Hand-over note after the customer visit

The customer builds welding positioners and travel tracks for robots, and keeps them running under its own service contracts. It needs a servo motor unit with holding brake, resolver and terminal box to drive the gearbox of such an external axis: 1,500 a year.

**Ratings.** 6.8 N m continuous at low speed, 14 N m peak, 1,340 W, up to 5,000 rpm. With the power off it must hold 9 N m. An emergency stop cuts the motor and brake supplies together.

**Gearbox.** It has a 130 H7 bore, 4 mm deep, and four M10 threads on a 165 mm circle. Its face is sealed with compound at fitting. The input hub takes a 24 j6 shaft end reaching 50 mm ahead of the face, with an 8 x 7 x 40 key and an M8 centre thread. The hub stops 3 mm short of the face. Oil stands in front of the motor.

**Shaft loads,** 41 mm ahead of the face: lasting 870 N tangential, 400 N radial and 320 N axial, for 12,000 hours at an average of 2,500 rpm. Peaks are 1,840 N across the shaft and 616 N toward the motor.

**Room.** 265 mm behind the face; 80 mm from the axis on three sides, 140 mm on the fourth. At most 17 kg. The M10 screws go in from the motor's side.

**Surroundings.** Welding dust and washing down, IP67, 0 to 45 °C.

**Cabinet.** 400 V class drive: DC bus 453 to 790 V, 12 A continuous, 35 A at the crest. Brake output 24 V ±10 %, 1.2 A. Resolver input 5 V, 4 kHz, single speed; position within 15 arcmin. Over-temperature input for PTC thermistors.

**Cable entries.** Two, facing the gearbox, for square-flange receptacles: cut-outs 29 and 20 mm, M3 threads on 27 and 20.6 mm squares. Delivered closed.

**Repair.** Brake, shaft seal and resolver must be replaceable in the customer's workshop without touching the winding.

## Design

**What the hub does to the shaft**

All stations below run rearward from the mounting face. The load acts at -41. With bearings at 17 and 194, the front one carries 235/177 = 1.33 times the force on the hub: 2,440 N at the 1,840 N peak, and 1,270 N for the lasting 960 N (870 and 400 N combined). The front bearing is therefore the large one, and it also takes the thrust.

**Torque inside 265 mm**

An induction motor needs no magnets, but without a fan it gives roughly half the torque for a given rotor. The stack would grow from 70 to about 140 mm and the motor from 239 to about 310 mm, which is too long. I choose surface magnets: eight poles, twelve slots, a 128 mm stator and a rotor 70.8 mm over its band, with a 0.6 mm air gap.

The terminal box could sit behind the motor, but even in place of the rear cover its 47.5 mm with the lid would bring the length to about 272 mm. It goes on top, where the brief allows 140 mm.

**A winding for the bus**

Each tooth carries 88 turns of 0.8 mm wire, and a phase's four coils lie in parallel. I estimate 1.2 mWb a pole: 22 x 69 mm of magnet at about 0.79 T. With a winding factor of 0.866, a factor of 0.966 for two rows of magnets set 7.5° apart, and four pole pairs, 1.5 x 4 x 88 x 0.866 x 0.966 x 1.2 mWb gives 0.53 N m per ampere at the crest.

- Rated torque takes about 9 A rms, or 4.5 A/mm².
- Peak torque takes 26 A at the crest, and perhaps 30 A with saturation.
- At 5,000 rpm the back-EMF between phases is 320 V at the crest, below the lowest bus of 453 V.

Twelve slots and eight poles cog every 15°. The two rows of magnets are offset by 7.5°, so their main cogging cancels. At 5,000 rpm a 26 g magnet pulls outward with about 230 N, or 0.3 MPa on its glue. A 0.4 mm glass-fibre band holds it as well.

**Holding with the power gone**

A permanent-magnet brake is compact, but it lifts only within a window of current, and a hot coil on 24 V ±10 % makes that window hard to keep. Springs close this brake and a coil opens it.

Six springs of 102 N press a splined disc between two steel faces at a mean radius of 34.4 mm. At a friction of 0.25 this holds 2 x 0.25 x 612 x 0.0344 = 10.5 N m. The coil takes 21.5 W, or 0.9 A. Hot, at 21.6 V and a gap worn to 0.4 mm, I estimate a pull of 760 N against about 600 N of spring force, still to be tested.

In front of the stator, the brake could be changed only after the stator came off. It sits behind, screwed to the rear housing's inner wall.

**Bearings and shaft**

The 6206 in front is held both ways by shoulder, circlip and a screwed retainer. The 6204 behind floats against a 90 N wave washer, so heat can lengthen the shaft freely. The washer's force adds to the thrust. With 410 N axial the front bearing's equivalent load is about 1.5 kN; against its 19.5 kN rating that is about 15,000 hours at 2,500 rpm.

The shaft is 42CrMo4. Where the 25 mm sleeve seat meets the bearing seat, 1,840 N x 46 mm gives 55 MPa. The sharp corner may treble that, to 165 MPa; even annealed, this steel bears about 300 MPa in reversed bending. The shaft end is 24 mm, as the hub asks. A hardened sleeve carries the seal's lip, so a worn track doesn't scrap the shaft.

**A body that leaves room for a socket**

A square body would stand in the way of the M10 screws, and a round one that clears their socket has too thin a wall for the M6 screws that join the housings. The section is a cross with four flats and a 12 mm radius relief in line with each screw.

The middle housing is an extrusion: constant section, no draft, and a sound wall at least 6 mm thick round the stack. It is shrunk on the stack with 0.2 mm of interference, which holds the stator without pins and carries its heat. Aluminium outgrows steel by about 0.0015 mm per kelvin here, so at the drawn size some 0.04 mm remains at 130 °C, but none at the loosest.

The flange and rear housing carry the bearings. Both are centred by spigots with at least 0.02 mm of play; the dowels only clock them.

**Water, oil and cables**

O-rings seal the three spigots and the box's foot. A sponge gasket, squeezed from 1.5 to 1 mm, seals the lid, and rubber plugs close the ports. A fluororubber lip seal faces the gearbox's oil. The receptacles' M3 threads are blind.

Power and resolver leads rise through separate ducts 35 mm apart. The stator, brake and resolver each have their own plug, and slit grommets open round the leads. Earth is bolted straight to the box. Three thermistors, one on each phase, lie in series. The winding is potted in epoxy, which keeps brake dust off its joints.

**Making 1,500 a year**

Flange, rear housing, cover and box are A356 gravity die castings. A steel mould suits this volume, while a pressure die would be hard to fill with work. The shape pays with 1.5° of draft, or 0.6° along the rear housing, and machined seats.

Each motor needs 140 stator and 140 rotor sheets, 210,000 of each a year, so both are stamped. The flat rings and plates are laser-cut, because their numbers don't call for dies. The brake's moving plate and spacers are ground and its disc is faced, as their thicknesses together set a 0.2 mm gap.

**Building and repairing**

The motor grows on its shaft: rotor, flange with front bearing, stator, brake, rear bearing, rear housing, resolver, cover, and last the seal and box. While only the front bearing holds the shaft, the magnets pull the rotor aside. The rotor's end plates touch the potted bore after 0.5 mm, before the band can cross its 0.6 mm gap.

The resolver's stator turns under its loose clamp until the drive's offset is right, and is then screwed down.

The seal comes out from the front once the motor is off the gearbox. The resolver is under the cover. For the brake, the resolver and rear housing come off first; pulling the brake then loads the rear bearing through its balls, so a new bearing belongs to the job.

**Against the brief**

- **Torque and power:** 14 N m peak is to be tested; by calculation it takes 26 to 30 A of the 35 A allowed. The 6.8 N m continuous is to be tested too. Copper and brake give about 72 W; over 0.12 m² of surface at 10 W/m²K that is a 60 K rise above air at up to 45 °C, before iron loss and before the heat that leaves through the flange. The 1,340 W falls at about 1,880 rpm, and also needs the heat run.
- **Speed:** 5,000 rpm is met on voltage at no load; the torque left at that speed is to be tested.
- **Holding:** to be tested; by calculation it is 10.5 N m new and about 10 N m at a 0.4 mm gap, if friction doesn't fall below 0.25. The spline's play lets the shaft move about 0.4°. Above half the holding torque, the moving plate's play on its spacers adds nearly as much again.
- **Emergency stop:** the brake closes when its supply goes. It is a holding brake, and the number of stops that it survives from full speed is to be tested. The heat of one stop must first be worked out from the axis's inertia, which the customer has to give.
- **Shaft loads:** bearing life is met at about 15,000 hours against 12,000, and the peaks are met with 165 MPa at the shaft's notch and 2,440 N on a bearing rated 11.2 kN static. Grease and seal life are to be worked out for 105 °C and tested.
- **Gearbox and entries:** met as specified (130 j6 pilot, 24 j6 shaft end). The counterbores of the flange's M6 screws just reach the edge of the gearbox's bore, so the sealing compound has to fill them as well. The customer must still agree to that; otherwise they need plugs.
- **Room:** met, with 239 of 265 mm behind the face, 72.5 of 80 mm on three sides and 124 of 140 mm to the lid's screw heads.
- **Mass:** met, at about 14 to 15 of 17 kg.
- **Position:** to be tested. The bought resolver is within 10 arcmin, and the play in its seats adds to that.
- **IP67:** to be tested. The snapped-in port plugs are the likeliest leak; if they fail, gasketed plates on the M3 threads must replace them.
- **Supplies:** met on current, with 9 of 12 A continuous and 0.9 of 1.2 A for the brake, or about 1.1 A cold at 26.4 V. Resolver and thermistors suit their inputs. That the brake lifts hot at 21.6 V is to be tested.
- **Repair:** met without touching the winding, but a brake change costs a rear bearing and a new resolver setting.

One more weak spot is the shrink fit. At its loosest, 0.15 mm, it runs out near 120 °C if housing and stack are equally hot. The heat run must show that the housing stays below that. It already reaches 105 °C by the sum above, so iron loss and the flange's share must be worked out before release. If they add 15 K, the stack needs a larger minimum size or a pin.

design.py (build123d, millimetres) builds the pieces and their assembly, and ends with product, the parts list, where each made piece names the folder of its shop programs. Its other words: bodies: what moves as one, the first standing still; joins: how the copies of a body hold; joints: a tree, each at 0 in the pose drawn; after: joints that move first; stops: copies that meet at the end of a range; springs: their two ends; cables: drawn only; order: each copy with the way it comes from, and how far; show: about six seconds of the product at work; stands: false if it is held, hung or bolted down; mounted: what a wall, door or bench holds; part_of: the larger machine; in_place: wound, tied or threaded where it sits; yearly: how many are made in a year; spec: the ratings, loads, sizes and flows of such a product; drives: what moves each axis; tools: tool points with their payload; tolerances: datums, sizes and fits that matter, by piece. Part 1 of 2:

FILE: design.py
"""Servo motor unit for a robot's external axis: 6.8 N m, with holding brake, resolver and terminal box."""

import math

from build123d import *


# Stations, along the shaft from the flange's face. Round pieces are built along z, with y up.
HOUSING_AT, REAR_AT, COVER_AT = 16.5, 132.5, 224
SHAFT_FROM, SLEEVE_AT = -50, -3
SEAL_AT, FRONT_BEARING_AT, STACK_AT = -1, 9, 42
HUB_AT, BRAKE_AT, WALL_AT = 133, 156, 182
REAR_BEARING_AT, RESOLVER_AT, SHAFT_TO = 187, 205, 223.5

# Threads, fits and castings
PITCH = {3: 0.5, 4: 0.7, 5: 0.8, 6: 1, 8: 1.25}
CLEAR = {3: 3.4, 4: 4.5, 5: 5.5, 6: 6.6}
CAP_HEAD = {3: (5.5, 2.5), 4: (7, 3), 5: (8.5, 4), 6: (10, 5)}  # ISO 4762: head, key
BUTTON_HEAD = (7.6, 2.2, 2.5)  # ISO 7380 M4: head, height, key
WASHER = {3: (5.6, 1), 4: (7, 1.2), 5: (8.8, 1.2), 6: (10.5, 2.6)}  # captive washers: outside, height
SLIP, SPIGOT_PLAY, PRESS, BEARING_GRIP = 0.04, 0.1, 0.04, 0.01  # on the diameter
SHIELD_PLAY = 0.02  # of the spigots of flange and rear housing, which carry the bearings
# Aluminium on steel, on the diameter. The housing goes on the stack at 180 C, and still grips it at 130 C.
STACK_SHRINK, PLATE_SHRINK = 0.2, 0.08
STACK_LIMITS, PACK_LIMITS = (-0.01, 0.1), (-0.05, 0.02)  # as stamped: the stator's outside and the rotor's bore
PILOT_J6, END_J6, SEAT_K5 = (-0.011, 0.014), (-0.004, 0.009), (0.002, 0.011)  # ISO 286: pilot, shaft end, both bearing seats
NIP = 0.2  # a ring that is clamped stands so far out of its seat
LEAD_IN = 0.5
BREAK = 0.3  # the castings' cut edges are broken where a hand meets them; at the body's seams this isn't drawn
CORD, GLAND_DEPTH, GLAND_W, GLAND_FROM = 2, 1.6, 2.7, 1.5  # O-rings and their grooves
DOWEL_D, DOWEL_L, DOWEL_HOLE, DOWEL_SPOT = 4, 10, 4.2, (-36, 63)  # the spigot centres, the dowel only clocks
SPOT_DEPTH, SPOT_OVER = 1, 1.5  # spot faces under screw heads
DRAFT, LONG_DRAFT = math.tan(math.radians(1.5)), math.tan(math.radians(0.6))
CAST_R, STOCK = 2, 1

# Body section
BODY, FLAT, RELIEF_R = 140, 92, 12
EDGE_R, SEAM = 1.5, 0.5
TIE_X, TIE_Y, TIE_SCREW, TIE_DEPTH = 62, 37.5, 6, 19  # the screws that hold flange and rear housing
TIE_SPOTS = [(i * TIE_X, j * TIE_Y) for i in (-1, 1) for j in (-1, 1)]
LABEL_AT, LABEL_L, LABEL_W, LABEL_T = 80, 23, 40, 0.2

# Front flange: IEC 60072 F165, for four M10 screws
FLANGE, FLANGE_T, CORNER_D = 145, 12.5, 188
AXIS_HEIGHT = FLANGE / 2
PILOT_D, PILOT_H, MOUNT_PCD, MOUNT_HOLE = 130, 3.5, 165, 12
RECESS_D, CENTRE_D, RECESS_DEPTH = 110, 89, 8
NOSE_D, NOSE_TIP_D, NOSE_H = 53, 51, 1.5  # the shaft's shoulder stands 1.5 proud of it, so that a hub runs clear
TIE_BORE, TIE_BORE_DEPTH, SCALLOP_D = 15, 11, 20
FRONT_SEAT_D, FRONT_ROOM_D, WEB_TO, FRONT_BOSS_D = 126, 117, 13, 92

# Seal and bearings
SEAL = (30, 45, 7)  # DIN 3760: shaft, outside
GARTER_D = 1.4
THROAT_D, BEARING_RELIEF = 41.5, 1.5  # behind the seal; the opened circlip (40.5) passes
FRONT_BEARING = (30, 62, 16, 40)  # 6206: bore, outside, width, inner ring
REAR_BEARING = (20, 47, 14, 28.6)  # 6204
RETAINER_AT = FRONT_BEARING_AT + FRONT_BEARING[2]
FRONT_BOSS_TO = RETAINER_AT - NIP
RETAINER_ID, RETAINER_T = 54, 3
RETAINER_PCD, RETAINER_SCREW, RETAINER_SCREW_L, RETAINER_DEPTH = 74, 4, 12, 10
WAVE_OD, WAVE_ID, WAVE_T, WAVE_H = 46.6, 39.2, 0.6, 2.2
WAVE_PILOT_D, WAVE_PILOT_H = 38.8, 1.2

# Stator
STATOR_D, STATOR_BORE, STACK, SHEET, SLOTS = 128, 72, 70, 0.5, 12
SHEETS = round(STACK / SHEET)
HALF_SLOT = 180 / SLOTS
TOOTH_W, TOOTH_FROM, TOOTH_TO = 11, 37.5, 55.5
SLOT_MOUTH, SLOT_R = 3.5, 0.8
LINER_T, LINER_LIP, LINER_OVER = 0.35, 4.2, 4  # it stands 4 out of each end of the stack, the creepage for 400 V
CAP_D, CAP_T, CAP_H, CAP_WALL = 125, 2.5, 14, 1.6  # end insulator
CROWN_R = 1.5  # the wire is wound over this radius
CROWN_H = LINER_OVER + CROWN_R
CORING_L, CORING_W, CORING_DEPTH = 14, 6, 3  # under each crown
HORN_W, HORN_T, HORN_H = 15, 1.2, 9.5
TAB_W, TAB_H = 5, 2.5
PEG_PCD, PEG_HOLE, PEG_D, PEG_H = 120, 3, 2.8, 3
COIL_FROM, COIL_TO, COIL_THIN, COIL_THICK = 38.3, 54.7, 3.2, 7.4
WIRE_D, WIRE_AT, WIRE_APART = 0.8, 42, 9.2
BOARD_AT = STACK_AT + STACK + CAP_H
BOARD_D, BOARD_BORE, BOARD_T = 115, 75, 1.6
WIRE_HOLE, PHASE_HOLE, SENSOR_HOLE = 1.1, 2.2, 4
PHASE_PITCH, PHASE_Y = 11, 52  # 6.8 between the pads
PHASE_SPOTS = [(k * PHASE_PITCH, PHASE_Y) for k in (-1, 0, 1)]  # U, V, W
SENSOR_D, SENSOR_L, SENSOR_R = 2.5, 9, 46
SENSED_COILS = (1, 9, 5)  # counted from 0, in the order of the chain: one each of V, U and W
WOUND_BORE, RESIN_COVER = 72.4, 3.4  # the bore of insulators and resin; resin over the board

# Rotor
POLES, SKEW = 8, 7.5  # the skew lies between the two rows of magnets
ROTOR_D, CORE_AF, MAGNET_W, RIB_H = 70, 60, 22, 1
MAGNET_L, BAND_T = 34.5, 0.4  # shorter than its pack, which is stacked to 35 +-0.25 by a sheet more or less
END_PLATE_D, END_PLATE_T, END_PLATE_EDGE = 71.4, 5, 1  # larger than the band, to keep it off the stator's teeth
LIGHT_PCD, LIGHT_D = 45, 6  # lightening holes
TAB_SLOT_W, TAB_SLOT_FLOOR = 6, 14.3
ROTOR_AT, ROTOR_TO = STACK_AT - END_PLATE_T, STACK_AT + STACK + END_PLATE_T

# Shaft: the end, 24 x 47 to its shoulder, takes a DIN 6885 key and has a DIN 332 D centre hole
END_D, END_THREAD, END_DEPTH, END_SINK_D = 24, 8, 19, 10
KEY_W, KEY_H, KEY_L = 8, 7, 40
KEY_AT, KEYWAY_DEPTH = -26, 4
SLEEVE_BORE, SLEEVE_L = 25, 8
COLLAR_D, ROTOR_SEAT_D, NECK_D, HUB_BORE = 37, 32, 28, 25
NECK_AT = ROTOR_TO + 4
TAIL_D, TAIL_THREAD, TAIL_DEPTH, TAIL_SINK_D = 12.7, 4, 12, 6.5
TAIL_KEY_AT, TAIL_KEY_L, TAIL_KEY_W, TAIL_KEYWAY_DEPTH = 214, 12, 4, 2.5  # a square key clocks the resolver to the magnets
CIRCLIP = {30: (28.6, 1.5, 5, 3.5, 4.2), 25: (23.9, 1.2, 4.4, 3, 4.2),
           20: (19, 1.2, 4, 2.6, 3.6)}  # DIN 471: groove, thickness, lug, back, gap
CLIP_PLAY = 0.1

# Brake: six springs of 102 N on two faces at a radius of 34.4 hold 10.5 to 16.9 N m at a friction of 0.25 to 0.4.
# Spacers and armature are ground and the disc is faced, for a gap of 0.2 +-0.05.
# At 130 C and 21.6 V the coil pulls 1,300 N over a gap of 0.25, and 760 N over 0.4.
BRAKE_D, BRAKE_BORE, BRAKE_GAP = 104, 36, 0.2
BRAKE_PCD, BRAKE_SCREW, BRAKE_DEPTH = 94, 5, 11
WINDOW_ID, WINDOW_OD, WINDOW_DEPTH, LEAD_SLOT = 62, 84, 21, 6  # room for the coil
ARMATURE_T, FIXED_T, PLATE_BORE = 5.8, 4.8, 48
FIXED_FLAT = 44  # room for the stator's leads
DISC_D, DISC_T, DISC_LEAD_IN = 86, 5, 1  # the spacers keep it within 0.5 of the middle
SPACER_D, SPACER_BORE, SPACER_EDGE, SPACER_PLAY = 7, 4.3, 0.2, 0.3
SPACER_SCREW, SPACER_DEPTH = 4, 10
SPACER_L = DISC_T + ARMATURE_T + BRAKE_GAP
DISC_AT = BRAKE_AT - SPACER_L
SPRINGS, POCKET_D, POCKET_DEPTH = 6, 7.5, 16
SPRING_D, SPRING_WIRE, SPRING_TURNS, SPRING_FREE = 7, 1.3, 8, 21.4
SPRING_L = POCKET_DEPTH + BRAKE_GAP
MODULE, TEETH, PRESSURE_ANGLE, BACKLASH = 1.5, 28, 20, 0.15  # the hub's spline
HUB_L, HUB_KEY_L, HUB_KEYWAY, HUB_LEAD_IN = 22, 20, 3.3, 4  # its teeth run out in a cone
BRAKE_DOWEL_SPOT = (0, -BRAKE_PCD / 2)

# Rear housing, resolver and cover
REAR_L, BAND, BAND_EDGE, CHANNEL_R = COVER_AT - REAR_AT, 8, 0.5, 9
SPIGOT_L, REAR_ROOM_D, COVER_SEAT_D = 6, 119, 116
WALL_T, BRAKE_PAD_D, REAR_BOSS_D = 6, 107, 72
RESOLVER_D, RESOLVER_L, RESOLVER_RIM, RESOLVER_BACK_D = 52.4, 26, 12, 48  # size 21
RESOLVER_BORE, RESOLVER_ROTOR_D = 32, 31.2
CLAMP_AT = RESOLVER_AT + RESOLVER_RIM
CLAMP_T, CLAMP_PCD, CLAMP_SCREW, CLAMP_DEPTH = 2, 63, 3, 8
CLAMP_GAP = 8  # it passes the resolver's cable
RESOLVER_TO = RESOLVER_AT + RESOLVER_L
CUP_D, CUP_T, CUP_SUNK, CUP_BORE, CUP_FLOOR = 18, 2, 7, 8, 3  # the cup that clamps the resolver's rotor
COVER_T, DOME_D, DOME_H, DOME_R = 6, 119, 15, 4.5
DOME_T, COVER_ROOM_D, COVER_DEPTH = 3.5, 107, 9
COVER_SCREW = 3
COVER_SPOTS = [(i * x, j * y) for x, y in ((40, 64.5), (64.5, 23)) for i in (-1, 1) for j in (-1, 1)]

# Terminal box, about the middle of its lid
BOX_AT = 174
BOX_L, BOX_W, BOX_H, BOX_R = 107, 84, 44.5, 3
LID_L, LID_W, LID_T, LID_R, LID_SCREW = 114, 106, 3, 5, 5
LID_SPOTS = [(i * (LID_L / 2 - LID_R), j * (LID_W / 2 - LID_R)) for i in (-1, 1) for j in (-1, 1)]
BOX_FRONT = -LID_L / 2
RIM_T, EAR, EAR_T = 4.5, 12.5, 8
PRY_L, PRY_DEPTH, PRY_IN, PRY_APART = 9, 1.5, 3, 41
PORT_H, PORT_SCREW, PORT_DEPTH, PORT_PAD_W = 25, 3, 4, 75
# y, panel cut-out, screw square: square-flange receptacles to MIL-DTL-26482, front-mounted, of shell sizes 18 and 12
POWER_PORT, SIGNAL_PORT = (-18, 29, 27), (21, 20, 20.6)
POWER_PLUG, SIGNAL_PLUG = (33, 1.5, 3), (27, 2.2, 0.3)  # head, its rim's height, its crown
BOX_WALL, PORT_WALL, FLOOR_T, ROOM_R = 4, 8.5, 6, 5
BOX_SCREW, BOX_DEPTH = 4, 10
BOX_SPOTS = [(x, j * 31) for x in (-31, 39.5) for j in (-1, 1)]
BOX_SEAL = (-37.5, 46, 74, 7)  # from, to, width, radius: the O-ring under the box, behind the housings' seam
BOX_SEAT_FROM, BOX_RELIEF = -41, 0.5  # the box sits bare on the rear housing, and clears the stator housing
GASKET_T, GASKET_GAP, GASKET_PLAY = 1.5, 1, 0.4  # the lid's closed-cell sponge, squeezed by a third
LAND = 2 * LID_R  # bare metal under each lid screw: it sets the gasket's gap and carries the earth
RIM_H = BOX_H - GASKET_GAP
BOX_Z = AXIS_HEIGHT + BODY / 2

# In the box
DUCT_R, DUCT_DEPTH = 4, 18
POWER_DUCT, SIGNAL_DUCT = (-33, -7, 28, DUCT_R), (28, 40, 30, DUCT_R)  # from, to, width, radius: each passes its plugs
COLLAR, COLLAR_T, SKIRT_T, SKIRT_L = 1.5, 2, 1, 18  # of both grommets
GROMMET_GRIP, GROMMET_BEAD, GROMMET_SLIT = 4, 0.5, 1
PHASE_LEAD, SENSOR_LEAD, BRAKE_LEAD, RESOLVER_CABLE = 2.8, 1.3, 1.6, 4
STATOR_RISE, SIGNAL_RISE = 144.5, BOX_AT + (SIGNAL_DUCT[0] + SIGNAL_DUCT[1]) / 2  # stations at which the leads come up
BRAKE_RISES = [BRAKE_AT + LEAD_SLOT * k / 4 for k in (1, 3)]
EARTH_SPOT, EARTH_BOSS_D, EARTH_BOSS_H, EARTH_SCREW = (17, 0), 10, 4, 4
EARTH_HOLE, EARTH_B, EARTH_T, EARTH_L = 4.3, 8, 1.6, 18  # ring terminal: hole, palm's width and thickness, length
EARTH_TUBE, EARTH_INNER, EARTH_BARREL = 4.2, 2.6, 7  # its tube: outside, bore, length
POWER_SOCKET, SIGNAL_SOCKET = (4, -26, 6), (2.5, 26, 3.5)  # x, y, pitch
WAYS, SOCKET_W, SOCKET_H = 8, 20, 12
STATOR_WAYS, BRAKE_WAYS, SIGNAL_WAYS = (1, 6), (7, 8), (1, 8)  # the first and last way of each plug
SOCKET_LUG, LUG_T, SOCKET_SCREW = 6, 3, 3
PLUG_W, PLUG_H, PLUG_SUNK, PLUG_Y = 7, 14, 8, -4.5

UP, DOWN = (Align.CENTER, Align.CENTER, Align.MIN), (Align.CENTER, Align.CENTER, Align.MAX)


def polar(r, angle):
    return r * math.cos(math.radians(angle)), r * math.sin(math.radians(angle))


def circle_of(d, count, start=45):
    return [polar(d / 2, start + 360 * k / count) for k in range(count)]


def turn(point, angle):
    """A point turned about the origin; its chamfer and radius go with it."""
    c, s = polar(1, angle)
    return (point[0] * c - point[1] * s, point[0] * s + point[1] * c, *point[2:])


def outline(points, plane=Plane.XY):
    """A sketch through corners (x, y), (x, y, chamfer) or (x, y, 0, radius)."""
    with BuildSketch(plane) as sketch:
        with BuildLine():
            Polyline(*[p[:2] for p in points], close=True)
        make_face()
        for x, y, *edge in points:
            if any(edge):
                corner = sketch.vertices().sort_by_distance((x, y, 0))[0]
                chamfer(corner, edge[0]) if edge[0] else fillet(corner, edge[1])
    return sketch.sketch


def half_section(points):
    return outline(points, Plane.XZ)


def ring(bore, outside, z0, z1, edge=0):
    return half_section([(bore / 2, z0, edge), (outside / 2, z0, edge), (outside / 2, z1, edge), (bore / 2, z1, edge)])


def room(wall):
    """The half section inside a wall that runs along the axis."""
    return half_section([(0, wall[0][1]), *wall, (0, wall[-1][1])])


def oblong(x0, x1, width, radius, z, grow=0):
    with BuildSketch(Plane.XY.offset(z)) as sketch:
        with Locations(((x0 + x1) / 2, 0)):
            RectangleRounded(x1 - x0 + 2 * grow, width + 2 * grow, radius + grow)
    return sketch.sketch


def on_face(z, spots, way=1):
    """Places on a face that looks along +z, or along -z."""
    return Locations(*[Location((x, y, z), (0 if way > 0 else 180, 0, 0)) for x, y in spots])


def drilled(d, depth):
    Cylinder(d / 2, depth, align=DOWN, mode=Mode.SUBTRACT)


def tapped(size, depth):
    drilled(size, depth)
    drilled(size - PITCH[size], depth + 3 * PITCH[size])


def broken(d):
    """Breaks the edge of a hole."""
    Cone(d / 2, d / 2 + BREAK, BREAK, align=DOWN, mode=Mode.SUBTRACT)


def spigot(seat_d, root, length, play):
    """The outside of a spigot with its O-ring groove, from root to tip."""
    r, way = (seat_d - play) / 2, math.copysign(1, length)
    near, far, floor = root + way * GLAND_FROM, root + way * (GLAND_FROM + GLAND_W), seat_d / 2 - GLAND_DEPTH
    return [(r, root), (r, near), (floor, near), (floor, far), (r, far), (r, root + length, LEAD_IN)]


def body_corners(inset=0, top=None):
    """The cross-shaped section: four flats, and a relief behind each mounting hole."""
    far, near = BODY / 2 - inset, FLAT / 2 - inset
    quarter = [(far, near, 0, EDGE_R), (near, near, 0, RELIEF_R + inset), (near, far, 0, EDGE_R)]
    corners = [turn(p, 90 * k) for k in range(4) for p in quarter]
    return [(x, top if top and y > FLAT / 2 + 1 else y, *edge) for x, y, *edge in corners]


def channel(x, y, z, inset):
    """The channel in which a housing screw lies, open to the side."""
    with BuildSketch(Plane.XY.offset(z)) as sketch:
        with Locations((x + math.copysign(CHANNEL_R, x), y + math.copysign(CHANNEL_R, y))):
            RectangleRounded(4 * CHANNEL_R + 2 * inset, 4 * CHANNEL_R + 2 * inset, CHANNEL_R + inset)
    return sketch.sketch


def round_crests(part):
    """Rounds the long edges at which a channel meets the body's flat and its relief."""
    mouths = [(i * x, j * y) for x, y in ((BODY / 2, TIE_Y - CHANNEL_R), (TIE_X - CHANNEL_R, FLAT / 2 + 1))
              for i in (-1, 1) for j in (-1, 1)]
    along = ShapeList(edge for edge in part.edges() if abs(edge.tangent_at(0.5).Z) > 0.99)
    fillet([min(along, key=lambda edge: math.dist(mouth, tuple(edge.center())[:2])) for mouth in mouths], EDGE_R)


def flange_plate(front=0, back=HOUSING_AT):
    """The square plate and its neck, with their draft."""
    with BuildPart() as plate:
        for z in (front, FLANGE_T):
            inset = (FLANGE_T - z) * DRAFT  # draft on the rim
            with BuildSketch(Plane.XY.offset(z)):
                Rectangle(FLANGE - 2 * inset, FLANGE - 2 * inset)
                Circle(CORNER_D / 2 - inset, mode=Mode.INTERSECT)
        loft(ruled=True)
        loft([outline(body_corners((z - FLANGE_T) * DRAFT), Plane.XY.offset(z)) for z in (FLANGE_T, back)], ruled=True)
    return plate.part


FLANGE_RECESS = [(CENTRE_D / 2, 0), (CENTRE_D / 2 + 0.4, RECESS_DEPTH, 0, CAST_R), (RECESS_D / 2 - 2.5, RECESS_DEPTH, 0, CAST_R),
                 (RECESS_D / 2, -PILOT_H, BREAK)]
FLANGE_ROOM = [(FRONT_BOSS_D / 2, FRONT_BOSS_TO), (FRONT_BOSS_D / 2 + 0.6, WEB_TO, 0, CAST_R), (FRONT_ROOM_D / 2 - 0.6, WEB_TO, 0, CAST_R),
               (FRONT_ROOM_D / 2, RETAINER_AT)]
FLANGE_SPIGOT = spigot(FRONT_SEAT_D, HOUSING_AT, RETAINER_AT - HOUSING_AT, SHIELD_PLAY)
SEAL_SEAT = [(SEAL[1] / 2 + LEAD_IN, -NOSE_H), (SEAL[1] / 2, LEAD_IN - NOSE_H), (SEAL[1] / 2, SEAL_AT + SEAL[2]),
             (THROAT_D / 2, SEAL_AT + SEAL[2])]
BEARING_SEAT = [(THROAT_D / 2, FRONT_BEARING_AT - BEARING_RELIEF), (RETAINER_ID / 2, FRONT_BEARING_AT - BEARING_RELIEF),
                (RETAINER_ID / 2, FRONT_BEARING_AT), (FRONT_BEARING[1] / 2, FRONT_BEARING_AT),
                (FRONT_BEARING[1] / 2, FRONT_BOSS_TO - LEAD_IN), (FRONT_BEARING[1] / 2 + LEAD_IN, FRONT_BOSS_TO)]
MOUNT_SPOTS, RETAINER_SPOTS = circle_of(MOUNT_PCD, 4), circle_of(RETAINER_PCD, 4)


def make_front_flange():
    with BuildPart() as flange:
        add(flange_plate())
        chamfer(flange.faces().sort_by(Axis.Z)[0].edges(), BREAK)
        with on_face(HOUSING_AT, [(0, 0)]):
            drilled(FRONT_ROOM_D + 2, HOUSING_AT)
        revolve(half_section([*SEAL_SEAT, *BEARING_SEAT, *FLANGE_ROOM, *FLANGE_SPIGOT[::-1], (FLANGE_SPIGOT[0][0], 0), (PILOT_D / 2, 0),
                              (PILOT_D / 2, -PILOT_H, LEAD_IN),
                              *FLANGE_RECESS[::-1], (NOSE_D / 2, 0), (NOSE_TIP_D / 2, -NOSE_H)]), Axis.Z)
        with on_face(-PILOT_H, TIE_SPOTS, -1):
            drilled(SCALLOP_D, PILOT_H)
            broken(SCALLOP_D)
        with on_face(0, TIE_SPOTS, -1):
            drilled(TIE_BORE, TIE_BORE_DEPTH)
            drilled(CLEAR[TIE_SCREW], HOUSING_AT)
            broken(TIE_BORE)
        with on_face(0, MOUNT_SPOTS, -1):
            drilled(MOUNT_HOLE, FLANGE_T)
            broken(MOUNT_HOLE)
        with on_face(FLANGE_T, MOUNT_SPOTS):
            broken(MOUNT_HOLE)
        with on_face(FRONT_BOSS_TO, RETAINER_SPOTS):
            tapped(RETAINER_SCREW, RETAINER_DEPTH)
        with on_face(HOUSING_AT, [DOWEL_SPOT]):
            drilled(DOWEL_HOLE, DOWEL_L / 2 + 1)
    return flange.part


HOUSING_L = REAR_AT - HOUSING_AT
HOUSING_BORE = [(FRONT_SEAT_D / 2 + 0.6, 0), (FRONT_SEAT_D / 2, 1), (FRONT_SEAT_D / 2, STACK_AT - HOUSING_AT),
                (STATOR_D / 2, STACK_AT - HOUSING_AT),
                (STATOR_D / 2, HOUSING_L - 1), (STATOR_D / 2 + 0.6, HOUSING_L)]


def make_stator_housing():
    with BuildPart() as housing:
        extrude(outline(body_corners()), HOUSING_L, dir=(0, 0, 1))
        chamfer(housing.edges().filter_by(Plane.XY), SEAM)
        revolve(room(HOUSING_BORE), Axis.Z, mode=Mode.SUBTRACT)
        for z, way in ((0, -1), (HOUSING_L, 1)):
            with on_face(z, TIE_SPOTS, way):
                tapped(TIE_SCREW, TIE_DEPTH)
            with on_face(z, [DOWEL_SPOT], way):
                drilled(DOWEL_D, DOWEL_L / 2)
    return housing.part


def band_bevels():
    """What comes off the band's edge at the foot of each channel. It runs a little tighter round the corners than the wall does."""
    def section(up):
        corners = body_corners(BAND * LONG_DRAFT + BAND_EDGE + up)
        return outline([(x, y, 0, r - BAND_EDGE / 2) for x, y, _, r in corners], Plane.XY.offset(BAND + up))

    with BuildPart() as bevels:
        for x, y in TIE_SPOTS:
            extrude(channel(x, y, BAND, 0), -2 * BAND_EDGE)
        loft([section(-3 * BAND_EDGE), section(BAND_EDGE)], ruled=True, mode=Mode.SUBTRACT)
    return bevels.part


def rear_shell(front=0, back=REAR_L):
    """The outside of the rear housing as cast, with stock on the pad for the box."""
    top = BODY / 2 + STOCK + REAR_L * LONG_DRAFT
    with BuildPart() as shell:
        loft([outline(body_corners(z * LONG_DRAFT, top - z * LONG_DRAFT), Plane.XY.offset(z)) for z in (front, back)], ruled=True)  # draft
        for x, y in TIE_SPOTS:
            loft([channel(x, y, z, (z - BAND) * LONG_DRAFT) for z in (BAND, back + 1)], ruled=True, mode=Mode.SUBTRACT)
        round_crests(shell)
        add(band_bevels(), mode=Mode.SUBTRACT)
    return shell.part


WALL_FROM, WALL_TO, BOSS_TO = WALL_AT - REAR_AT, WALL_AT + WALL_T - REAR_AT, CLAMP_AT - NIP - REAR_AT
REAR_SPIGOT = spigot(STATOR_D, 0, -SPIGOT_L, SHIELD_PLAY)
BRAKE_ROOM = [(REAR_ROOM_D / 2, -SPIGOT_L), (REAR_ROOM_D / 2 - (WALL_FROM + SPIGOT_L) * DRAFT, WALL_FROM + 1, 0, CAST_R),
              (BRAKE_PAD_D / 2 + 1, WALL_FROM + 1), (BRAKE_PAD_D / 2, WALL_FROM)]
REAR_SEAT = [(REAR_BEARING[1] / 2 + LEAD_IN, WALL_FROM), (REAR_BEARING[1] / 2, WALL_FROM + LEAD_IN),
             (REAR_BEARING[1] / 2, RESOLVER_AT - REAR_AT - LEAD_IN)]
RESOLVER_SEAT = [(REAR_BEARING[1] / 2 + LEAD_IN, RESOLVER_AT - REAR_AT), (RESOLVER_D / 2, RESOLVER_AT - REAR_AT),
                 (RESOLVER_D / 2, BOSS_TO - LEAD_IN), (RESOLVER_D / 2 + LEAD_IN, BOSS_TO)]
RESOLVER_ROOM = [(REAR_BOSS_D / 2, BOSS_TO), (REAR_BOSS_D / 2 + 1, WALL_TO, 0, CAST_R), (COVER_SEAT_D / 2 - 2.2, WALL_TO, 0, CAST_R),
                 (COVER_SEAT_D / 2 - 1.2, REAR_L - SPIGOT_L - 1)]
COVER_SEAT = [(COVER_SEAT_D / 2, REAR_L - SPIGOT_L - 1), (COVER_SEAT_D / 2, REAR_L - 1), (COVER_SEAT_D / 2 + 0.6, REAR_L)]
BRAKE_SPOTS, CLAMP_SPOTS = circle_of(BRAKE_PCD, 4), circle_of(CLAMP_PCD, 4)
HOUSING_DUCTS = [(x0 - GROMMET_BEAD, x1 + GROMMET_BEAD, width + 2 * GROMMET_BEAD, radius)
                 for x0, x1, width, radius in (POWER_DUCT, SIGNAL_DUCT)]  # with room for the grommets' beads


def make_rear_housing():
    pad = Plane((0, BODY / 2, BOX_AT - REAR_AT), x_dir=(0, 0, 1), z_dir=(0, 1, 0))
    with BuildPart() as housing:
        add(rear_shell())
        split(bisect_by=pad, keep=Keep.BOTTOM)
        revolve(room(REAR_SPIGOT), Axis.Z)
        revolve(room([*BRAKE_ROOM, *REAR_SEAT, *RESOLVER_SEAT, *RESOLVER_ROOM, *COVER_SEAT]), Axis.Z, mode=Mode.SUBTRACT)
        with on_face(BAND, TIE_SPOTS):
            drilled(CLEAR[TIE_SCREW], BAND)
        with on_face(0, [DOWEL_SPOT], -1):
            drilled(DOWEL_HOLE, DOWEL_L / 2 + 1)
        with on_face(WALL_TO, BRAKE_SPOTS):
            drilled(CLEAR[BRAKE_SCREW], WALL_T)
            drilled(CAP_HEAD[BRAKE_SCREW][0] + SPOT_OVER, SPOT_DEPTH)
        with on_face(WALL_TO, [BRAKE_DOWEL_SPOT]):
            drilled(CLEAR[DOWEL_D], WALL_T)
        with on_face(BOSS_TO, CLAMP_SPOTS):
            tapped(CLAMP_SCREW, CLAMP_DEPTH)
        with on_face(REAR_L, COVER_SPOTS):
            tapped(COVER_SCREW, COVER_DEPTH)
        with Locations(pad), Locations(*BOX_SPOTS):
            tapped(BOX_SCREW, BOX_DEPTH)
        with BuildSketch(pad):
            for duct in HOUSING_DUCTS:
                add(oblong(*duct, 0))
        extrude(amount=-DUCT_DEPTH, mode=Mode.SUBTRACT)
        with BuildSketch(pad):
            add(oblong(*BOX_SEAL, 0, GLAND_W / 2))
            add(oblong(*BOX_SEAL, 0, -GLAND_W / 2), mode=Mode.SUBTRACT)
        extrude(amount=-GLAND_DEPTH, mode=Mode.SUBTRACT)
    return housing.part


def cover_plate(front=0):
    """The cover's plate follows the end of the rear housing."""
    end = REAR_L * LONG_DRAFT
    with BuildPart() as plate:
        loft([outline(body_corners(end + z * DRAFT, BODY / 2 - z * DRAFT), Plane.XY.offset(z)) for z in (front, COVER_T)], ruled=True)
        for x, y in TIE_SPOTS:
            loft([channel(x, y, z, (REAR_L - BAND) * LONG_DRAFT + z * DRAFT) for z in (front - 1, COVER_T + 1)], ruled=True,
                 mode=Mode.SUBTRACT)
        round_crests(plate)
    return plate.part


COVER_SPIGOT = spigot(COVER_SEAT_D, 0, -SPIGOT_L, SPIGOT_PLAY)
DOME = [(DOME_D / 2 + CAST_R, COVER_T - 1), (DOME_D / 2 + CAST_R, COVER_T), (DOME_D / 2, COVER_T, 0, EDGE_R),
        (DOME_D / 2 - 0.4, DOME_H, 0, DOME_R)]
COVER_ROOM = [(COVER_ROOM_D / 2, -SPIGOT_L), (COVER_ROOM_D / 2 - 0.6, DOME_H - DOME_T, 0, CAST_R)]


def make_rear_cover():
    with BuildPart() as cover:
        add(cover_plate())
        revolve(room(DOME), Axis.Z)
        revolve(room(COVER_SPIGOT), Axis.Z)
        revolve(room(COVER_ROOM), Axis.Z, mode=Mode.SUBTRACT)
        with on_face(COVER_T, COVER_SPOTS):
            drilled(CLEAR[COVER_SCREW], COVER_T)
    return cover.part


BOX_ROOM = (BOX_FRONT + PORT_WALL, BOX_FRONT + BOX_L - BOX_WALL, BOX_W - 2 * BOX_WALL, ROOM_R)


def box_shell(stock=0):
    """The box as cast: walls, rim, ears, earth boss, and the pad for the ports with its stock."""
    top = BOX_H + stock
    with BuildPart() as inside:
        loft([oblong(*BOX_ROOM, z, (z - FLOOR_T) * DRAFT) for z in (FLOOR_T, top)], ruled=True)
        fillet(inside.edges().group_by(Axis.Z)[0], CAST_R)
    with BuildPart() as shell:
        loft([oblong(BOX_FRONT + 0.1, -BOX_FRONT, LID_W, LID_R, z, (z - BOX_H) * DRAFT) for z in (BOX_H - EAR_T, top)], ruled=True)
        with Locations((0, 0, BOX_H - RIM_T)):  # the rim is thinner between the ears
            for length, width in ((LID_L - 2 * EAR, 2 * LID_W), (2 * LID_L, LID_W - 2 * EAR)):
                Box(length, width, EAR_T, align=DOWN, mode=Mode.SUBTRACT)
        loft([oblong(BOX_FRONT + 1.4, BOX_FRONT + BOX_L, BOX_W, BOX_R, z, z * DRAFT) for z in (-stock, top)], ruled=True)
        loft([oblong(BOX_FRONT - STOCK, BOX_FRONT + BOX_WALL, PORT_PAD_W, STOCK / 2, z, z * DRAFT) for z in (-stock, top)], ruled=True)
        add(inside.part, mode=Mode.SUBTRACT)
        with Locations((*EARTH_SPOT, FLOOR_T)):
            Cone(EARTH_BOSS_D / 2 + 0.3, EARTH_BOSS_D / 2, EARTH_BOSS_H + stock, align=UP)
    return shell.part


def lug_spots(x, y, pitch):
    return [(x + i * (WAYS * pitch + 2 + SOCKET_LUG) / 2, y) for i in (-1, 1)]


def port_spots(y, bore, square):
    return [(y + i * square / 2, PORT_H + j * square / 2) for i in (-1, 1) for j in (-1, 1)]


SOCKET_SPOTS = lug_spots(*POWER_SOCKET) + lug_spots(*SIGNAL_SOCKET)
PRY_SPOTS = [(i * PRY_APART / 2, j * LID_W / 2) for i in (-1, 1) for j in (-1, 1)]


def make_terminal_box():
    ports = Plane((BOX_FRONT, 0, 0), x_dir=(0, -1, 0), z_dir=(-1, 0, 0))
    with BuildPart() as box:
        add(box_shell())
        split(bisect_by=ports, keep=Keep.BOTTOM)
        with Locations((BOX_SEAT_FROM, 0, 0)):
            Box(LID_L, LID_W, BOX_RELIEF, align=(Align.MAX, Align.CENTER, Align.MIN), mode=Mode.SUBTRACT)
        with BuildSketch(Plane.XY.offset(RIM_H)):
            Rectangle(LID_L - 2 * LAND, 2 * LID_W)
            Rectangle(2 * LID_L, LID_W - 2 * LAND)
        extrude(amount=GASKET_GAP, mode=Mode.SUBTRACT)
        with Locations(ports):
            for port in (POWER_PORT, SIGNAL_PORT):
                with Locations((-port[0], PORT_H)):
                    drilled(port[1], PORT_WALL + 1)
                with Locations(*[(-y, z) for y, z in port_spots(*port)]):
                    tapped(PORT_SCREW, PORT_DEPTH)
        with on_face(BOX_H, LID_SPOTS):
            drilled(LID_SCREW, EAR_T)
        with BuildSketch(Plane.XY.offset(RIM_H)):
            with Locations(*PRY_SPOTS):
                RectangleRounded(PRY_L, 2 * PRY_IN, 2)  # notches to lever the lid off
        extrude(amount=-PRY_DEPTH, mode=Mode.SUBTRACT)
        with on_face(FLOOR_T, BOX_SPOTS):
            drilled(CLEAR[BOX_SCREW], FLOOR_T)
            drilled(CAP_HEAD[BOX_SCREW][0] + SPOT_OVER, SPOT_DEPTH)
        with on_face(FLOOR_T, SOCKET_SPOTS):
            drilled(SOCKET_SCREW, FLOOR_T)
        with on_face(FLOOR_T + EARTH_BOSS_H, [EARTH_SPOT]):
            drilled(EARTH_SCREW, FLOOR_T + EARTH_BOSS_H)
        for duct in (POWER_DUCT, SIGNAL_DUCT):
            extrude(oblong(*duct, 0), FLOOR_T, mode=Mode.SUBTRACT)
    return box.part


def make_lid():
    with BuildPart() as lid:
        with BuildSketch():
            RectangleRounded(LID_L, LID_W, LID_R)
            with Locations(*LID_SPOTS):
                Circle(CLEAR[LID_SCREW] / 2, mode=Mode.SUBTRACT)
        extrude(amount=LID_T)
        fillet(lid.faces().sort_by(Axis.Z)[-1].outer_wire().edges(), SEAM)
    return lid.part


LID_GASKET_HOLE = (BOX_ROOM[0] - 1, BOX_ROOM[1] + 1, BOX_ROOM[2] + 2, ROOM_R + 1)


def lid_gasket_corners():
    """The gasket's corners are notched round the lands, which hold it in place."""
    x, y = LID_L / 2 - 0.5, LID_W / 2 - 0.5
    near_x, near_y = LID_L / 2 - LAND - GASKET_PLAY, LID_W / 2 - LAND - GASKET_PLAY
    quarter = [(x, near_y, 0, 1), (near_x, near_y, 0, 1), (near_x, y, 0, 1)]
    return [(i * p[0], j * p[1], *p[2:]) for i, j in ((1, 1), (-1, 1), (-1, -1), (1, -1)) for p in quarter[::i * j]]


def make_lid_gasket():
    with BuildPart() as gasket:
        extrude(outline(lid_gasket_corners()), GASKET_T, dir=(0, 0, 1))
        extrude(oblong(*LID_GASKET_HOLE, 0), GASKET_T, mode=Mode.SUBTRACT)
    return gasket.part


def make_box_gasket():  # an O-ring, as it lies in its groove
    path = oblong(*BOX_SEAL, 0).wire()
    with BuildPart() as gasket:
        with BuildSketch(Plane(path @ 0, z_dir=path % 0)):
            Circle(CORD / 2)
        sweep(path=path)
    return gasket.part


BEAD_FLAT, BEAD_RAMP = 0.3, 1  # a grommet's bead snaps under the box's floor
STATOR_HOLES = [(PHASE_LEAD, [(STATOR_RISE - BOX_AT, y) for y, _ in PHASE_SPOTS]),
                (SENSOR_LEAD, [(STATOR_RISE - BOX_AT, j * PHASE_PITCH / 2) for j in (-1, 1)])]
BRAKE_HOLES = [(BRAKE_LEAD, [(rise - BOX_AT, 0) for rise in BRAKE_RISES])]


def duct_grommet(duct, holes, row_at, row_w):
    """It lines a duct, and its top grips the leads.
    A slit from its rear wall to the row of holes opens it round leads that have their plugs on."""
    with BuildPart() as grommet:
        extrude(oblong(*duct, 0, COLLAR), COLLAR_T)
        extrude(oblong(*duct, -SKIRT_L), SKIRT_L)
        loft([oblong(*duct, -FLOOR_T - BEAD_RAMP), *[oblong(*duct, z, GROMMET_BEAD) for z in (-FLOOR_T - BEAD_FLAT, -FLOOR_T)]], ruled=True)
        extrude(oblong(*duct, COLLAR_T - GROMMET_GRIP, -SKIRT_T), -SKIRT_L, mode=Mode.SUBTRACT)
        with BuildSketch(Plane.XY.offset(COLLAR_T)):
            with Locations((row_at - BOX_AT, 0)):
                Rectangle(BOX_L, GROMMET_SLIT, align=(Align.MIN, Align.CENTER))
                Rectangle(GROMMET_SLIT, row_w)
            for d, spots in holes:
                with Locations(*spots):
                    Circle(d / 2)
        extrude(amount=-COLLAR_T - SKIRT_L, mode=Mode.SUBTRACT)
    return grommet.part


def make_power_grommet():
    return duct_grommet(POWER_DUCT, STATOR_HOLES + BRAKE_HOLES, STATOR_RISE, 2 * PHASE_PITCH)


def make_signal_grommet():
    return duct_grommet(SIGNAL_DUCT, [(RESOLVER_CABLE, [(SIGNAL_RISE - BOX_AT, 0)])], SIGNAL_RISE, GROMMET_SLIT)


PLUG_GRIP, PLUG_BEAD, PLUG_WALL = 0.5, 0.3, 2.2


def port_plug(bore, head, rim, crown):
    """A hollow rubber plug: its shank is tight in the port, and a bead snaps behind the wall."""
    r, bead = bore / 2 + PLUG_GRIP, -PORT_WALL - PLUG_BEAD
    with BuildPart() as plug:
        with BuildSketch(Plane.XZ):
            with BuildLine():
                Polyline((head / 2 - 0.3, rim), (head / 2, 0), (r, 0), (r, -PORT_WALL), (r + PLUG_BEAD, bead), (r - 1, bead - 2),
                         (r - PLUG_WALL, bead - 2), (r - PLUG_WALL - 0.3, 0), (0, 0), (0, rim + crown))
                TangentArc((0, rim + crown), (head / 2 - 0.3, rim), tangent=(1, 0))
            make_face()
        revolve(axis=Axis.Z)
    return plug.part


def make_power_port_plug():
    return port_plug(POWER_PORT[1], *POWER_PLUG)


def make_signal_port_plug():
    return port_plug(SIGNAL_PORT[1], *SIGNAL_PLUG)


def make_label():
    with BuildPart() as label:
        extrude(oblong(-LABEL_L / 2, LABEL_L / 2, LABEL_W, 0.5, 0), LABEL_T)
    return label.part


SHAFT_STEPS = [(END_D, SHAFT_FROM, SLEEVE_AT), (SLEEVE_BORE + PRESS, SLEEVE_AT, SLEEVE_AT + SLEEVE_L),
               (FRONT_BEARING[0] + BEARING_GRIP, SLEEVE_AT + SLEEVE_L, RETAINER_AT),
               (COLLAR_D, RETAINER_AT, ROTOR_AT), (ROTOR_SEAT_D + PRESS, ROTOR_AT, NECK_AT),
               (NECK_D, NECK_AT, HUB_AT), (HUB_BORE - SLIP, HUB_AT, REAR_BEARING_AT),
               (REAR_BEARING[0] + BEARING_GRIP, REAR_BEARING_AT, RESOLVER_AT), (TAIL_D - SLIP, RESOLVER_AT, SHAFT_TO)]  # diameter, from, to
CLIP_AT = {30: FRONT_BEARING_AT - CIRCLIP[30][1], 25: HUB_AT + HUB_L, 20: REAR_BEARING_AT + REAR_BEARING[2]}
SHAFT_GROOVES = [(CLIP_AT[d] - CLIP_PLAY * (d == 30), CLIP_AT[d] + CIRCLIP[d][1] + CLIP_PLAY * (d != 30), CIRCLIP[d][0])
                 for d in CIRCLIP]
KEYWAYS = [(KEY_AT, KEY_L, KEY_W, END_D / 2 - KEYWAY_DEPTH), (HUB_AT + HUB_L / 2, HUB_KEY_L, KEY_W, HUB_BORE / 2 - KEYWAY_DEPTH),
           ((STACK_AT - 1 + NECK_AT) / 2, NECK_AT - STACK_AT + 1 + TAB_SLOT_W, TAB_SLOT_W, TAB_SLOT_FLOOR),
           (TAIL_KEY_AT, TAIL_KEY_L, TAIL_KEY_W, TAIL_D / 2 - TAIL_KEYWAY_DEPTH)]  # middle, length, width, floor


def shaft_corners():
    """The shaft's outline from its front end. Each step has a lead-in on the side from which its piece comes."""
    corners = []
    for d, start, end in SHAFT_STEPS:
        edge = {END_D: 1, SLEEVE_BORE + PRESS: 0, ROTOR_SEAT_D + PRESS: 1}.get(d, LEAD_IN)
        ramp = 2 * LEAD_IN * (start == SLEEVE_AT)
        corners += [(d / 2, start + ramp, edge * (start <= RETAINER_AT)), (d / 2, end, edge * (end >= ROTOR_AT))]
    return corners


def make_shaft():
    with BuildPart() as shaft:
        revolve(room(shaft_corners()), Axis.Z)
        for start, end, d in SHAFT_GROOVES:
            revolve(ring(d, COLLAR_D, start, end), Axis.Z, mode=Mode.SUBTRACT)
        for middle, length, width, floor in KEYWAYS:
            with BuildSketch(Plane((0, floor, middle), x_dir=(0, 0, 1), z_dir=(0, 1, 0))):
                SlotOverall(length, width)
            extrude(amount=KEY_H, mode=Mode.SUBTRACT)
        with on_face(SHAFT_FROM, [(0, 0)], -1):
            tapped(END_THREAD, END_DEPTH)
            Cone(0, END_SINK_D / 2, END_SINK_D / 2 * math.sqrt(3), align=DOWN, mode=Mode.SUBTRACT)
        with on_face(SHAFT_TO, [(0, 0)]):
            tapped(TAIL_THREAD, TAIL_DEPTH)
            Cone(0, TAIL_SINK_D / 2, TAIL_SINK_D / 2 * math.sqrt(3), align=DOWN, mode=Mode.SUBTRACT)
    return shaft.part


def plain_ring(bore, outside, length, edge=0):
    with BuildPart() as part:
        revolve(ring(bore, outside, 0, length, edge), Axis.Z)
    return part.part


def make_seal_sleeve():
    return plain_ring(SLEEVE_BORE, SEAL[0], SLEEVE_L, LEAD_IN)


def make_bearing_retainer():
    with BuildPart() as retainer:
        with BuildSketch():
            Circle(FRONT_BOSS_D / 2)
            Circle(RETAINER_ID / 2, mode=Mode.SUBTRACT)
            with Locations(*RETAINER_SPOTS):
                Circle(CLEAR[RETAINER_SCREW] / 2, mode=Mode.SUBTRACT)
        extrude(amount=RETAINER_T)
    return retainer.part


CLAMP_BORE = RESOLVER_BACK_D + 0.5


def make_resolver_clamp():  # open at the top; until it is screwed down, the resolver's stator turns freely under it
    with BuildPart() as clamp:
        with BuildSketch():
            Circle(REAR_BOSS_D / 2)
            Circle(CLAMP_BORE / 2, mode=Mode.SUBTRACT)
            Rectangle(CLAMP_GAP, REAR_BOSS_D, align=(Align.CENTER, Align.MIN), mode=Mode.SUBTRACT)
            with Locations(*CLAMP_SPOTS):
                Circle(CLEAR[CLAMP_SCREW] / 2, mode=Mode.SUBTRACT)
        extrude(amount=CLAMP_T)
    return clamp.part


def slot_wall(lip, inset=0):
    """A slot that lies along x, from the lip under one tooth tip round to the other."""
    near, far, side, radius = TOOTH_FROM + inset, TOOTH_TO - inset, TOOTH_W / 2 + inset, SLOT_R - inset
    half = [turn(p, -HALF_SLOT) for p in ((near, TOOTH_W / 2 + lip), (near, side, 0, radius), (far, side, 0, radius))]
    return [*half, (far / polar(1, HALF_SLOT)[0], 0, 0, radius), *[(x, -y, *edge) for x, y, *edge in half[::-1]]]


def slot_corners():
    cos, sin = polar(1, HALF_SLOT)
    tip = (TOOTH_FROM * sin - SLOT_MOUTH / 2) / cos - TOOTH_W / 2
    return [(STATOR_BORE / 2 - 2, -SLOT_MOUTH / 2), *slot_wall(tip), (STATOR_BORE / 2 - 2, SLOT_MOUTH / 2)]


PEG_SPOTS = circle_of(PEG_PCD, 4)


def toothed(outside, bore):
    slot = outline(slot_corners())
    with BuildSketch() as sketch:
        Circle(outside / 2)
        Circle(bore / 2, mode=Mode.SUBTRACT)
        with PolarLocations(0, SLOTS):
            add(slot, mode=Mode.SUBTRACT)
    return sketch.sketch


def make_stator_lamination():
    with BuildPart() as lamination:
        extrude(toothed(STATOR_D + STACK_SHRINK, STATOR_BORE), SHEET)
        with on_face(SHEET, PEG_SPOTS):
            drilled(PEG_HOLE, SHEET)
    return lamination.part


LINER_L, COIL_L = STACK + 2 * LINER_OVER, STACK + 2 * CROWN_H


def make_slot_liner():  # its lips bend aside for the winding needle, and shut the slot behind it
    with BuildPart() as liner:
        extrude(outline(slot_wall(LINER_LIP) + slot_wall(LINER_LIP, LINER_T)[::-1]), LINER_L, dir=(0, 0, 1))
    return liner.part


def make_end_insulator():
    crown = [(-TOOTH_W / 2, 0), (TOOTH_W / 2, 0), (TOOTH_W / 2, CROWN_H, 0, CROWN_R), (-TOOTH_W / 2, CROWN_H, 0, CROWN_R)]
    ridge = extrude(outline(crown, Plane.YZ.offset(TOOTH_FROM - HORN_T / 2)), TOOTH_TO - TOOTH_FROM + HORN_T, dir=(1, 0, 0))
    with BuildPart() as cap:
        extrude(toothed(CAP_D, WOUND_BORE), CAP_T)
        with BuildSketch(Plane.XY.offset(CAP_T)):
            for apothem, mode in ((TOOTH_TO + CAP_WALL, Mode.ADD), (TOOTH_TO, Mode.SUBTRACT)):
                RegularPolygon(apothem, SLOTS, major_radius=False, mode=mode)  # the wall behind the coils, which carries the board
        extrude(amount=CAP_H - CAP_T, taper=1)
        with BuildSketch(Plane.XY.offset(CAP_T)):
            with PolarLocations(TOOTH_FROM - HORN_T / 2, SLOTS, HALF_SLOT):
                Rectangle(HORN_T, HORN_W)  # horns keep the wire out of the bore
        extrude(amount=HORN_H - CAP_T, taper=1)
        with PolarLocations(0, SLOTS, HALF_SLOT):
            add(ridge)  # a rounded crown on each tooth, from its horn to the wall
        with BuildSketch():
            with PolarLocations((TOOTH_FROM + TOOTH_TO) / 2, SLOTS, HALF_SLOT):
                RectangleRounded(CORING_L, CORING_W, 1)
        extrude(amount=CORING_DEPTH, taper=1, mode=Mode.SUBTRACT)
        with BuildSketch(Plane.XY.offset(CAP_H)):
            with PolarLocations(TOOTH_TO + CAP_WALL / 2, 4, 45):
                Rectangle(HORN_T, TAB_W)  # tabs locate the board
        extrude(amount=TAB_H, taper=1)
        with on_face(0, PEG_SPOTS, -1):
            Cone(PEG_D / 2, PEG_D / 2 - 0.2, PEG_H, align=UP)
    return cap.part


def coil_build(r):
    return COIL_THIN + (COIL_THICK - COIL_THIN) * (r - COIL_FROM) / (COIL_TO - COIL_FROM)


WIRE_SPOTS = [(WIRE_AT, j * WIRE_APART / 2) for j in (-1, 1)]  # a coil's start and finish


COIL_CORE = TOOTH_W + 2 * LINER_T


def coil_outside():
    """A coil on a tooth that lies along x, about the middle of the stack, with its start and finish."""
    with BuildPart() as coil:
        for r in (COIL_FROM, COIL_TO):
            with BuildSketch(Plane.YZ.offset(r)):
                RectangleRounded(COIL_CORE + 2 * coil_build(r), COIL_L + 2 * coil_build(r), CROWN_R + coil_build(r))
        loft(ruled=True)
        with on_face(COIL_L / 2 + 1, WIRE_SPOTS):
            Cylinder(WIRE_D / 2, CAP_H - CROWN_H + BOARD_T, align=UP)
    return coil.part


def make_coil():
    with BuildPart() as coil:
        add(coil_outside())
        with BuildSketch(Plane.YZ):
            RectangleRounded(COIL_CORE, COIL_L, CROWN_R)
        extrude(amount=STATOR_D / 2, mode=Mode.SUBTRACT)
    return coil.part


BOARD_NOTCH = (TOOTH_TO + 0.1, TAB_W + 0.4)  # floor, width

def make_winding_board():
    with BuildPart() as board:
        with BuildSketch():
            Circle(BOARD_D / 2)
            Circle(BOARD_BORE / 2, mode=Mode.SUBTRACT)
            with PolarLocations(BOARD_NOTCH[0], 4, 45):
                Rectangle(TAB_W, BOARD_NOTCH[1], align=(Align.MIN, Align.CENTER), mode=Mode.SUBTRACT)
            with PolarLocations(0, SLOTS, HALF_SLOT), Locations(*WIRE_SPOTS):
                Circle(WIRE_HOLE / 2, mode=Mode.SUBTRACT)
            with Locations(*PHASE_SPOTS):
                Circle(PHASE_HOLE / 2, mode=Mode.SUBTRACT)
            with Locations((0, SENSOR_R)):
                Circle(SENSOR_HOLE / 2, mode=Mode.SUBTRACT)
        extrude(amount=BOARD_T)
    return board.part


COIL_SLOPE = (COIL_THICK - COIL_THIN) / (COIL_TO - COIL_FROM)
SENSOR_H = CROWN_H + coil_build(SENSOR_R) + SENSOR_D / 2 * math.hypot(1, COIL_SLOPE)  # over the stack: a bead lies across its coil's end
TOOTH_ANGLES = [HALF_SLOT * (2 * k + 1) for k in range(SLOTS)]
SENSOR_ANGLES = [TOOTH_ANGLES[k] for k in SENSED_COILS]


def make_thermistor():
    with BuildPart() as sensor:
        Cylinder(SENSOR_D / 2, SENSOR_L, rotation=(90, 0, 0))
        fillet(sensor.edges().filter_by(GeomType.CIRCLE), LEAD_IN)
    return sensor.part


def make_stator_resin():
    """The epoxy in which the winding is potted, about the middle of the stack.
    It shuts the slots, parts the phases, buries the board and anchors the leads."""
    half, bore = STACK / 2, WOUND_BORE / 2
    board, over = half + CAP_H, half + CAP_H + BOARD_T
    mouth = [*slot_corners()[:2], slot_wall(LINER_LIP)[0]]
    slot = outline([*mouth, *slot_wall(LINER_LIP, LINER_T), *[(x, -y) for x, y in mouth[::-1]]])
    dish = room([(TOOTH_TO, -board), (bore, -half - HORN_H - LEAD_IN)])
    cap = half_section([(bore, board), (BOARD_BORE / 2, board), (BOARD_BORE / 2, over), (BOARD_D / 2, over),
                        (BOARD_D / 2, over + RESIN_COVER, LEAD_IN), (bore, over + RESIN_COVER, LEAD_IN)])
    coil, insulator, sensor = coil_outside(), make_end_insulator(), make_thermistor()
    with BuildPart() as resin:
        with BuildSketch():
            RegularPolygon(TOOTH_TO, SLOTS, major_radius=False)
            Circle(bore, mode=Mode.SUBTRACT)
        extrude(amount=board, both=True)
        revolve(dish, Axis.Z, mode=Mode.SUBTRACT)  # clear of the retainer's screws
        revolve(cap, Axis.Z)
        with BuildSketch():
            Circle(STATOR_D / 2)
            with PolarLocations(0, SLOTS):
                add(slot, mode=Mode.SUBTRACT)
        extrude(amount=LINER_L / 2, both=True, mode=Mode.SUBTRACT)  # the films outside the liners aren't drawn
        with Locations(Location((0, 0, half)), Location((0, 0, -half), (0, 180, 0))):
            add(insulator, mode=Mode.SUBTRACT)
        with PolarLocations(0, SLOTS, HALF_SLOT):
            add(coil, mode=Mode.SUBTRACT)
        with Locations((0, 0, half + SENSOR_H)):
            Torus(SENSOR_R, SENSOR_LEAD / 2 + 0.3, mode=Mode.SUBTRACT)  # the thermistors' leads
            with PolarLocations(SENSOR_R, len(SENSOR_ANGLES), SENSOR_ANGLES[0]):
                add(sensor, mode=Mode.SUBTRACT)
        with on_face(over + RESIN_COVER, [(0, SENSOR_R)]):
            drilled(SENSOR_HOLE + 1, over + RESIN_COVER - half - SENSOR_H + SENSOR_LEAD)
        with on_face(over + RESIN_COVER, PHASE_SPOTS):
            drilled(PHASE_LEAD, RESIN_COVER)
    return resin.part


def core_corners():
    """Eight flats for the magnets, with ribs between them; half the skew off the key tab."""
    near, side = CORE_AF / 2, MAGNET_W / 2 + 0.1
    pole = [(near + RIB_H, -side), (near, -side), (near, side), (near + RIB_H, side)]
    return [turn(p, SKEW / 2 + 360 * k / POLES) for k in range(POLES) for p in pole]


LIGHT_SPOTS = circle_of(LIGHT_PCD, POLES, SKEW / 2)
KEY_TAB = (TAB_SLOT_W - 0.1, TAB_SLOT_FLOOR + 0.2)  # width, tip


def make_rotor_lamination():
    with BuildPart() as lamination:
        extrude(outline(core_corners()), SHEET, dir=(0, 0, 1))
        with BuildSketch():
            Circle(ROTOR_SEAT_D / 2)
            with Locations((0, KEY_TAB[1])):
                Rectangle(KEY_TAB[0], TAB_SLOT_W, align=(Align.CENTER, Align.MIN), mode=Mode.SUBTRACT)
            with Locations(*LIGHT_SPOTS):
                Circle(LIGHT_D / 2)
        extrude(amount=SHEET, mode=Mode.SUBTRACT)
    return lamination.part


END_PLATE_BORE = ROTOR_SEAT_D + PRESS - PLATE_SHRINK


def make_rotor_end_plate():  # shrunk on against the packs, whatever their length; the rotor is balanced on these
    r, rim = END_PLATE_BORE / 2, END_PLATE_D / 2
    with BuildPart() as plate:
        revolve(half_section([(r, 0, LEAD_IN), (rim, 0, END_PLATE_EDGE), (rim, END_PLATE_T, END_PLATE_EDGE),
                              (r, END_PLATE_T, LEAD_IN)]), Axis.Z)
    return plate.part


def make_magnet():
    with BuildPart() as magnet:
        with BuildSketch():
            Circle(ROTOR_D / 2)
            with Locations((CORE_AF / 2, 0)):
                Rectangle(MAGNET_W, MAGNET_W, align=(Align.MIN, Align.CENTER), mode=Mode.INTERSECT)
        extrude(amount=MAGNET_L / 2, both=True)
    return magnet.part


def make_magnet_band():
    return plain_ring(ROTOR_D, ROTOR_D + 2 * BAND_T, STACK - 2 * LEAD_IN)


def spline(root, tip, thicker):
    """Involute teeth between two radii, thicker than standard by so much at the pitch circle."""
    pitch = MODULE * TEETH / 2
    base = polar(pitch, PRESSURE_ANGLE)[0]
    involute = lambda r: math.tan(a := math.acos(min(base / r, 1))) - a
    half = lambda r: math.degrees((math.pi * MODULE / 2 + thicker) / (2 * pitch) + involute(pitch) - involute(r))
    with BuildSketch() as sketch:
        with BuildLine():
            for k in range(TEETH):
                at, radii = 360 * k / TEETH, (root, pitch, tip)
                ThreePointArc(*[polar(r, at - half(r)) for r in radii])
                Line(polar(tip, at - half(tip)), polar(tip, at + half(tip)))
                ThreePointArc(*[polar(r, at + half(r)) for r in radii[::-1]])
                Line(polar(root, at + half(root)), polar(root, at + 360 / TEETH - half(root)))
        make_face()
    return sketch.sketch


HUB_D = MODULE * (TEETH + 2)


def make_brake_hub():
    r, tip = HUB_BORE / 2, HUB_D / 2 + 0.01
    blank = half_section([(r, 0, LEAD_IN), (tip, 0, LEAD_IN), (tip, HUB_L, HUB_LEAD_IN), (r, HUB_L, LEAD_IN)])
    with BuildPart() as hub:
        extrude(spline(HUB_D / 2 - 2.25 * MODULE, HUB_D / 2, 0), HUB_L, dir=(0, 0, 1))
        revolve(blank, Axis.Z, mode=Mode.INTERSECT)
        with BuildSketch():
            Rectangle(HUB_BORE / 2 + HUB_KEYWAY, KEY_W, align=(Align.MIN, Align.CENTER))
        extrude(amount=HUB_L, mode=Mode.SUBTRACT)
    return hub.part


def friction_disc_pressed(stock):
    """The disc as it leaves the mould, with stock on both faces. Its teeth are bevelled at both ends."""
    tip, bevel = HUB_D / 2 - 1.8 * MODULE, DISC_LEAD_IN + stock
    with BuildPart() as disc:
        revolve(half_section([(tip - 1, -stock, bevel + 1), (DISC_D / 2, -stock), (DISC_D / 2, DISC_T + stock),
                              (tip - 1, DISC_T + stock, bevel + 1)]), Axis.Z)
        extrude(spline(tip, HUB_D / 2 + 0.25 * MODULE, BACKLASH), 2 * DISC_T, both=True, mode=Mode.SUBTRACT)
    return disc.part


def make_friction_disc():
    return friction_disc_pressed(0)


BRAKE_L = WALL_AT - BRAKE_AT
BRAKE_PILOT = (REAR_BEARING[1] - SPIGOT_PLAY, REAR_BEARING_AT - WAVE_H - BRAKE_AT)  # diameter, end: the wave washer bears on it
BRAKE_END = BRAKE_PILOT[1] + WAVE_PILOT_H
SPRING_SPOTS, SPACER_SPOTS = circle_of(BRAKE_PCD, SPRINGS, 0), circle_of(BRAKE_PCD, 3, 30)
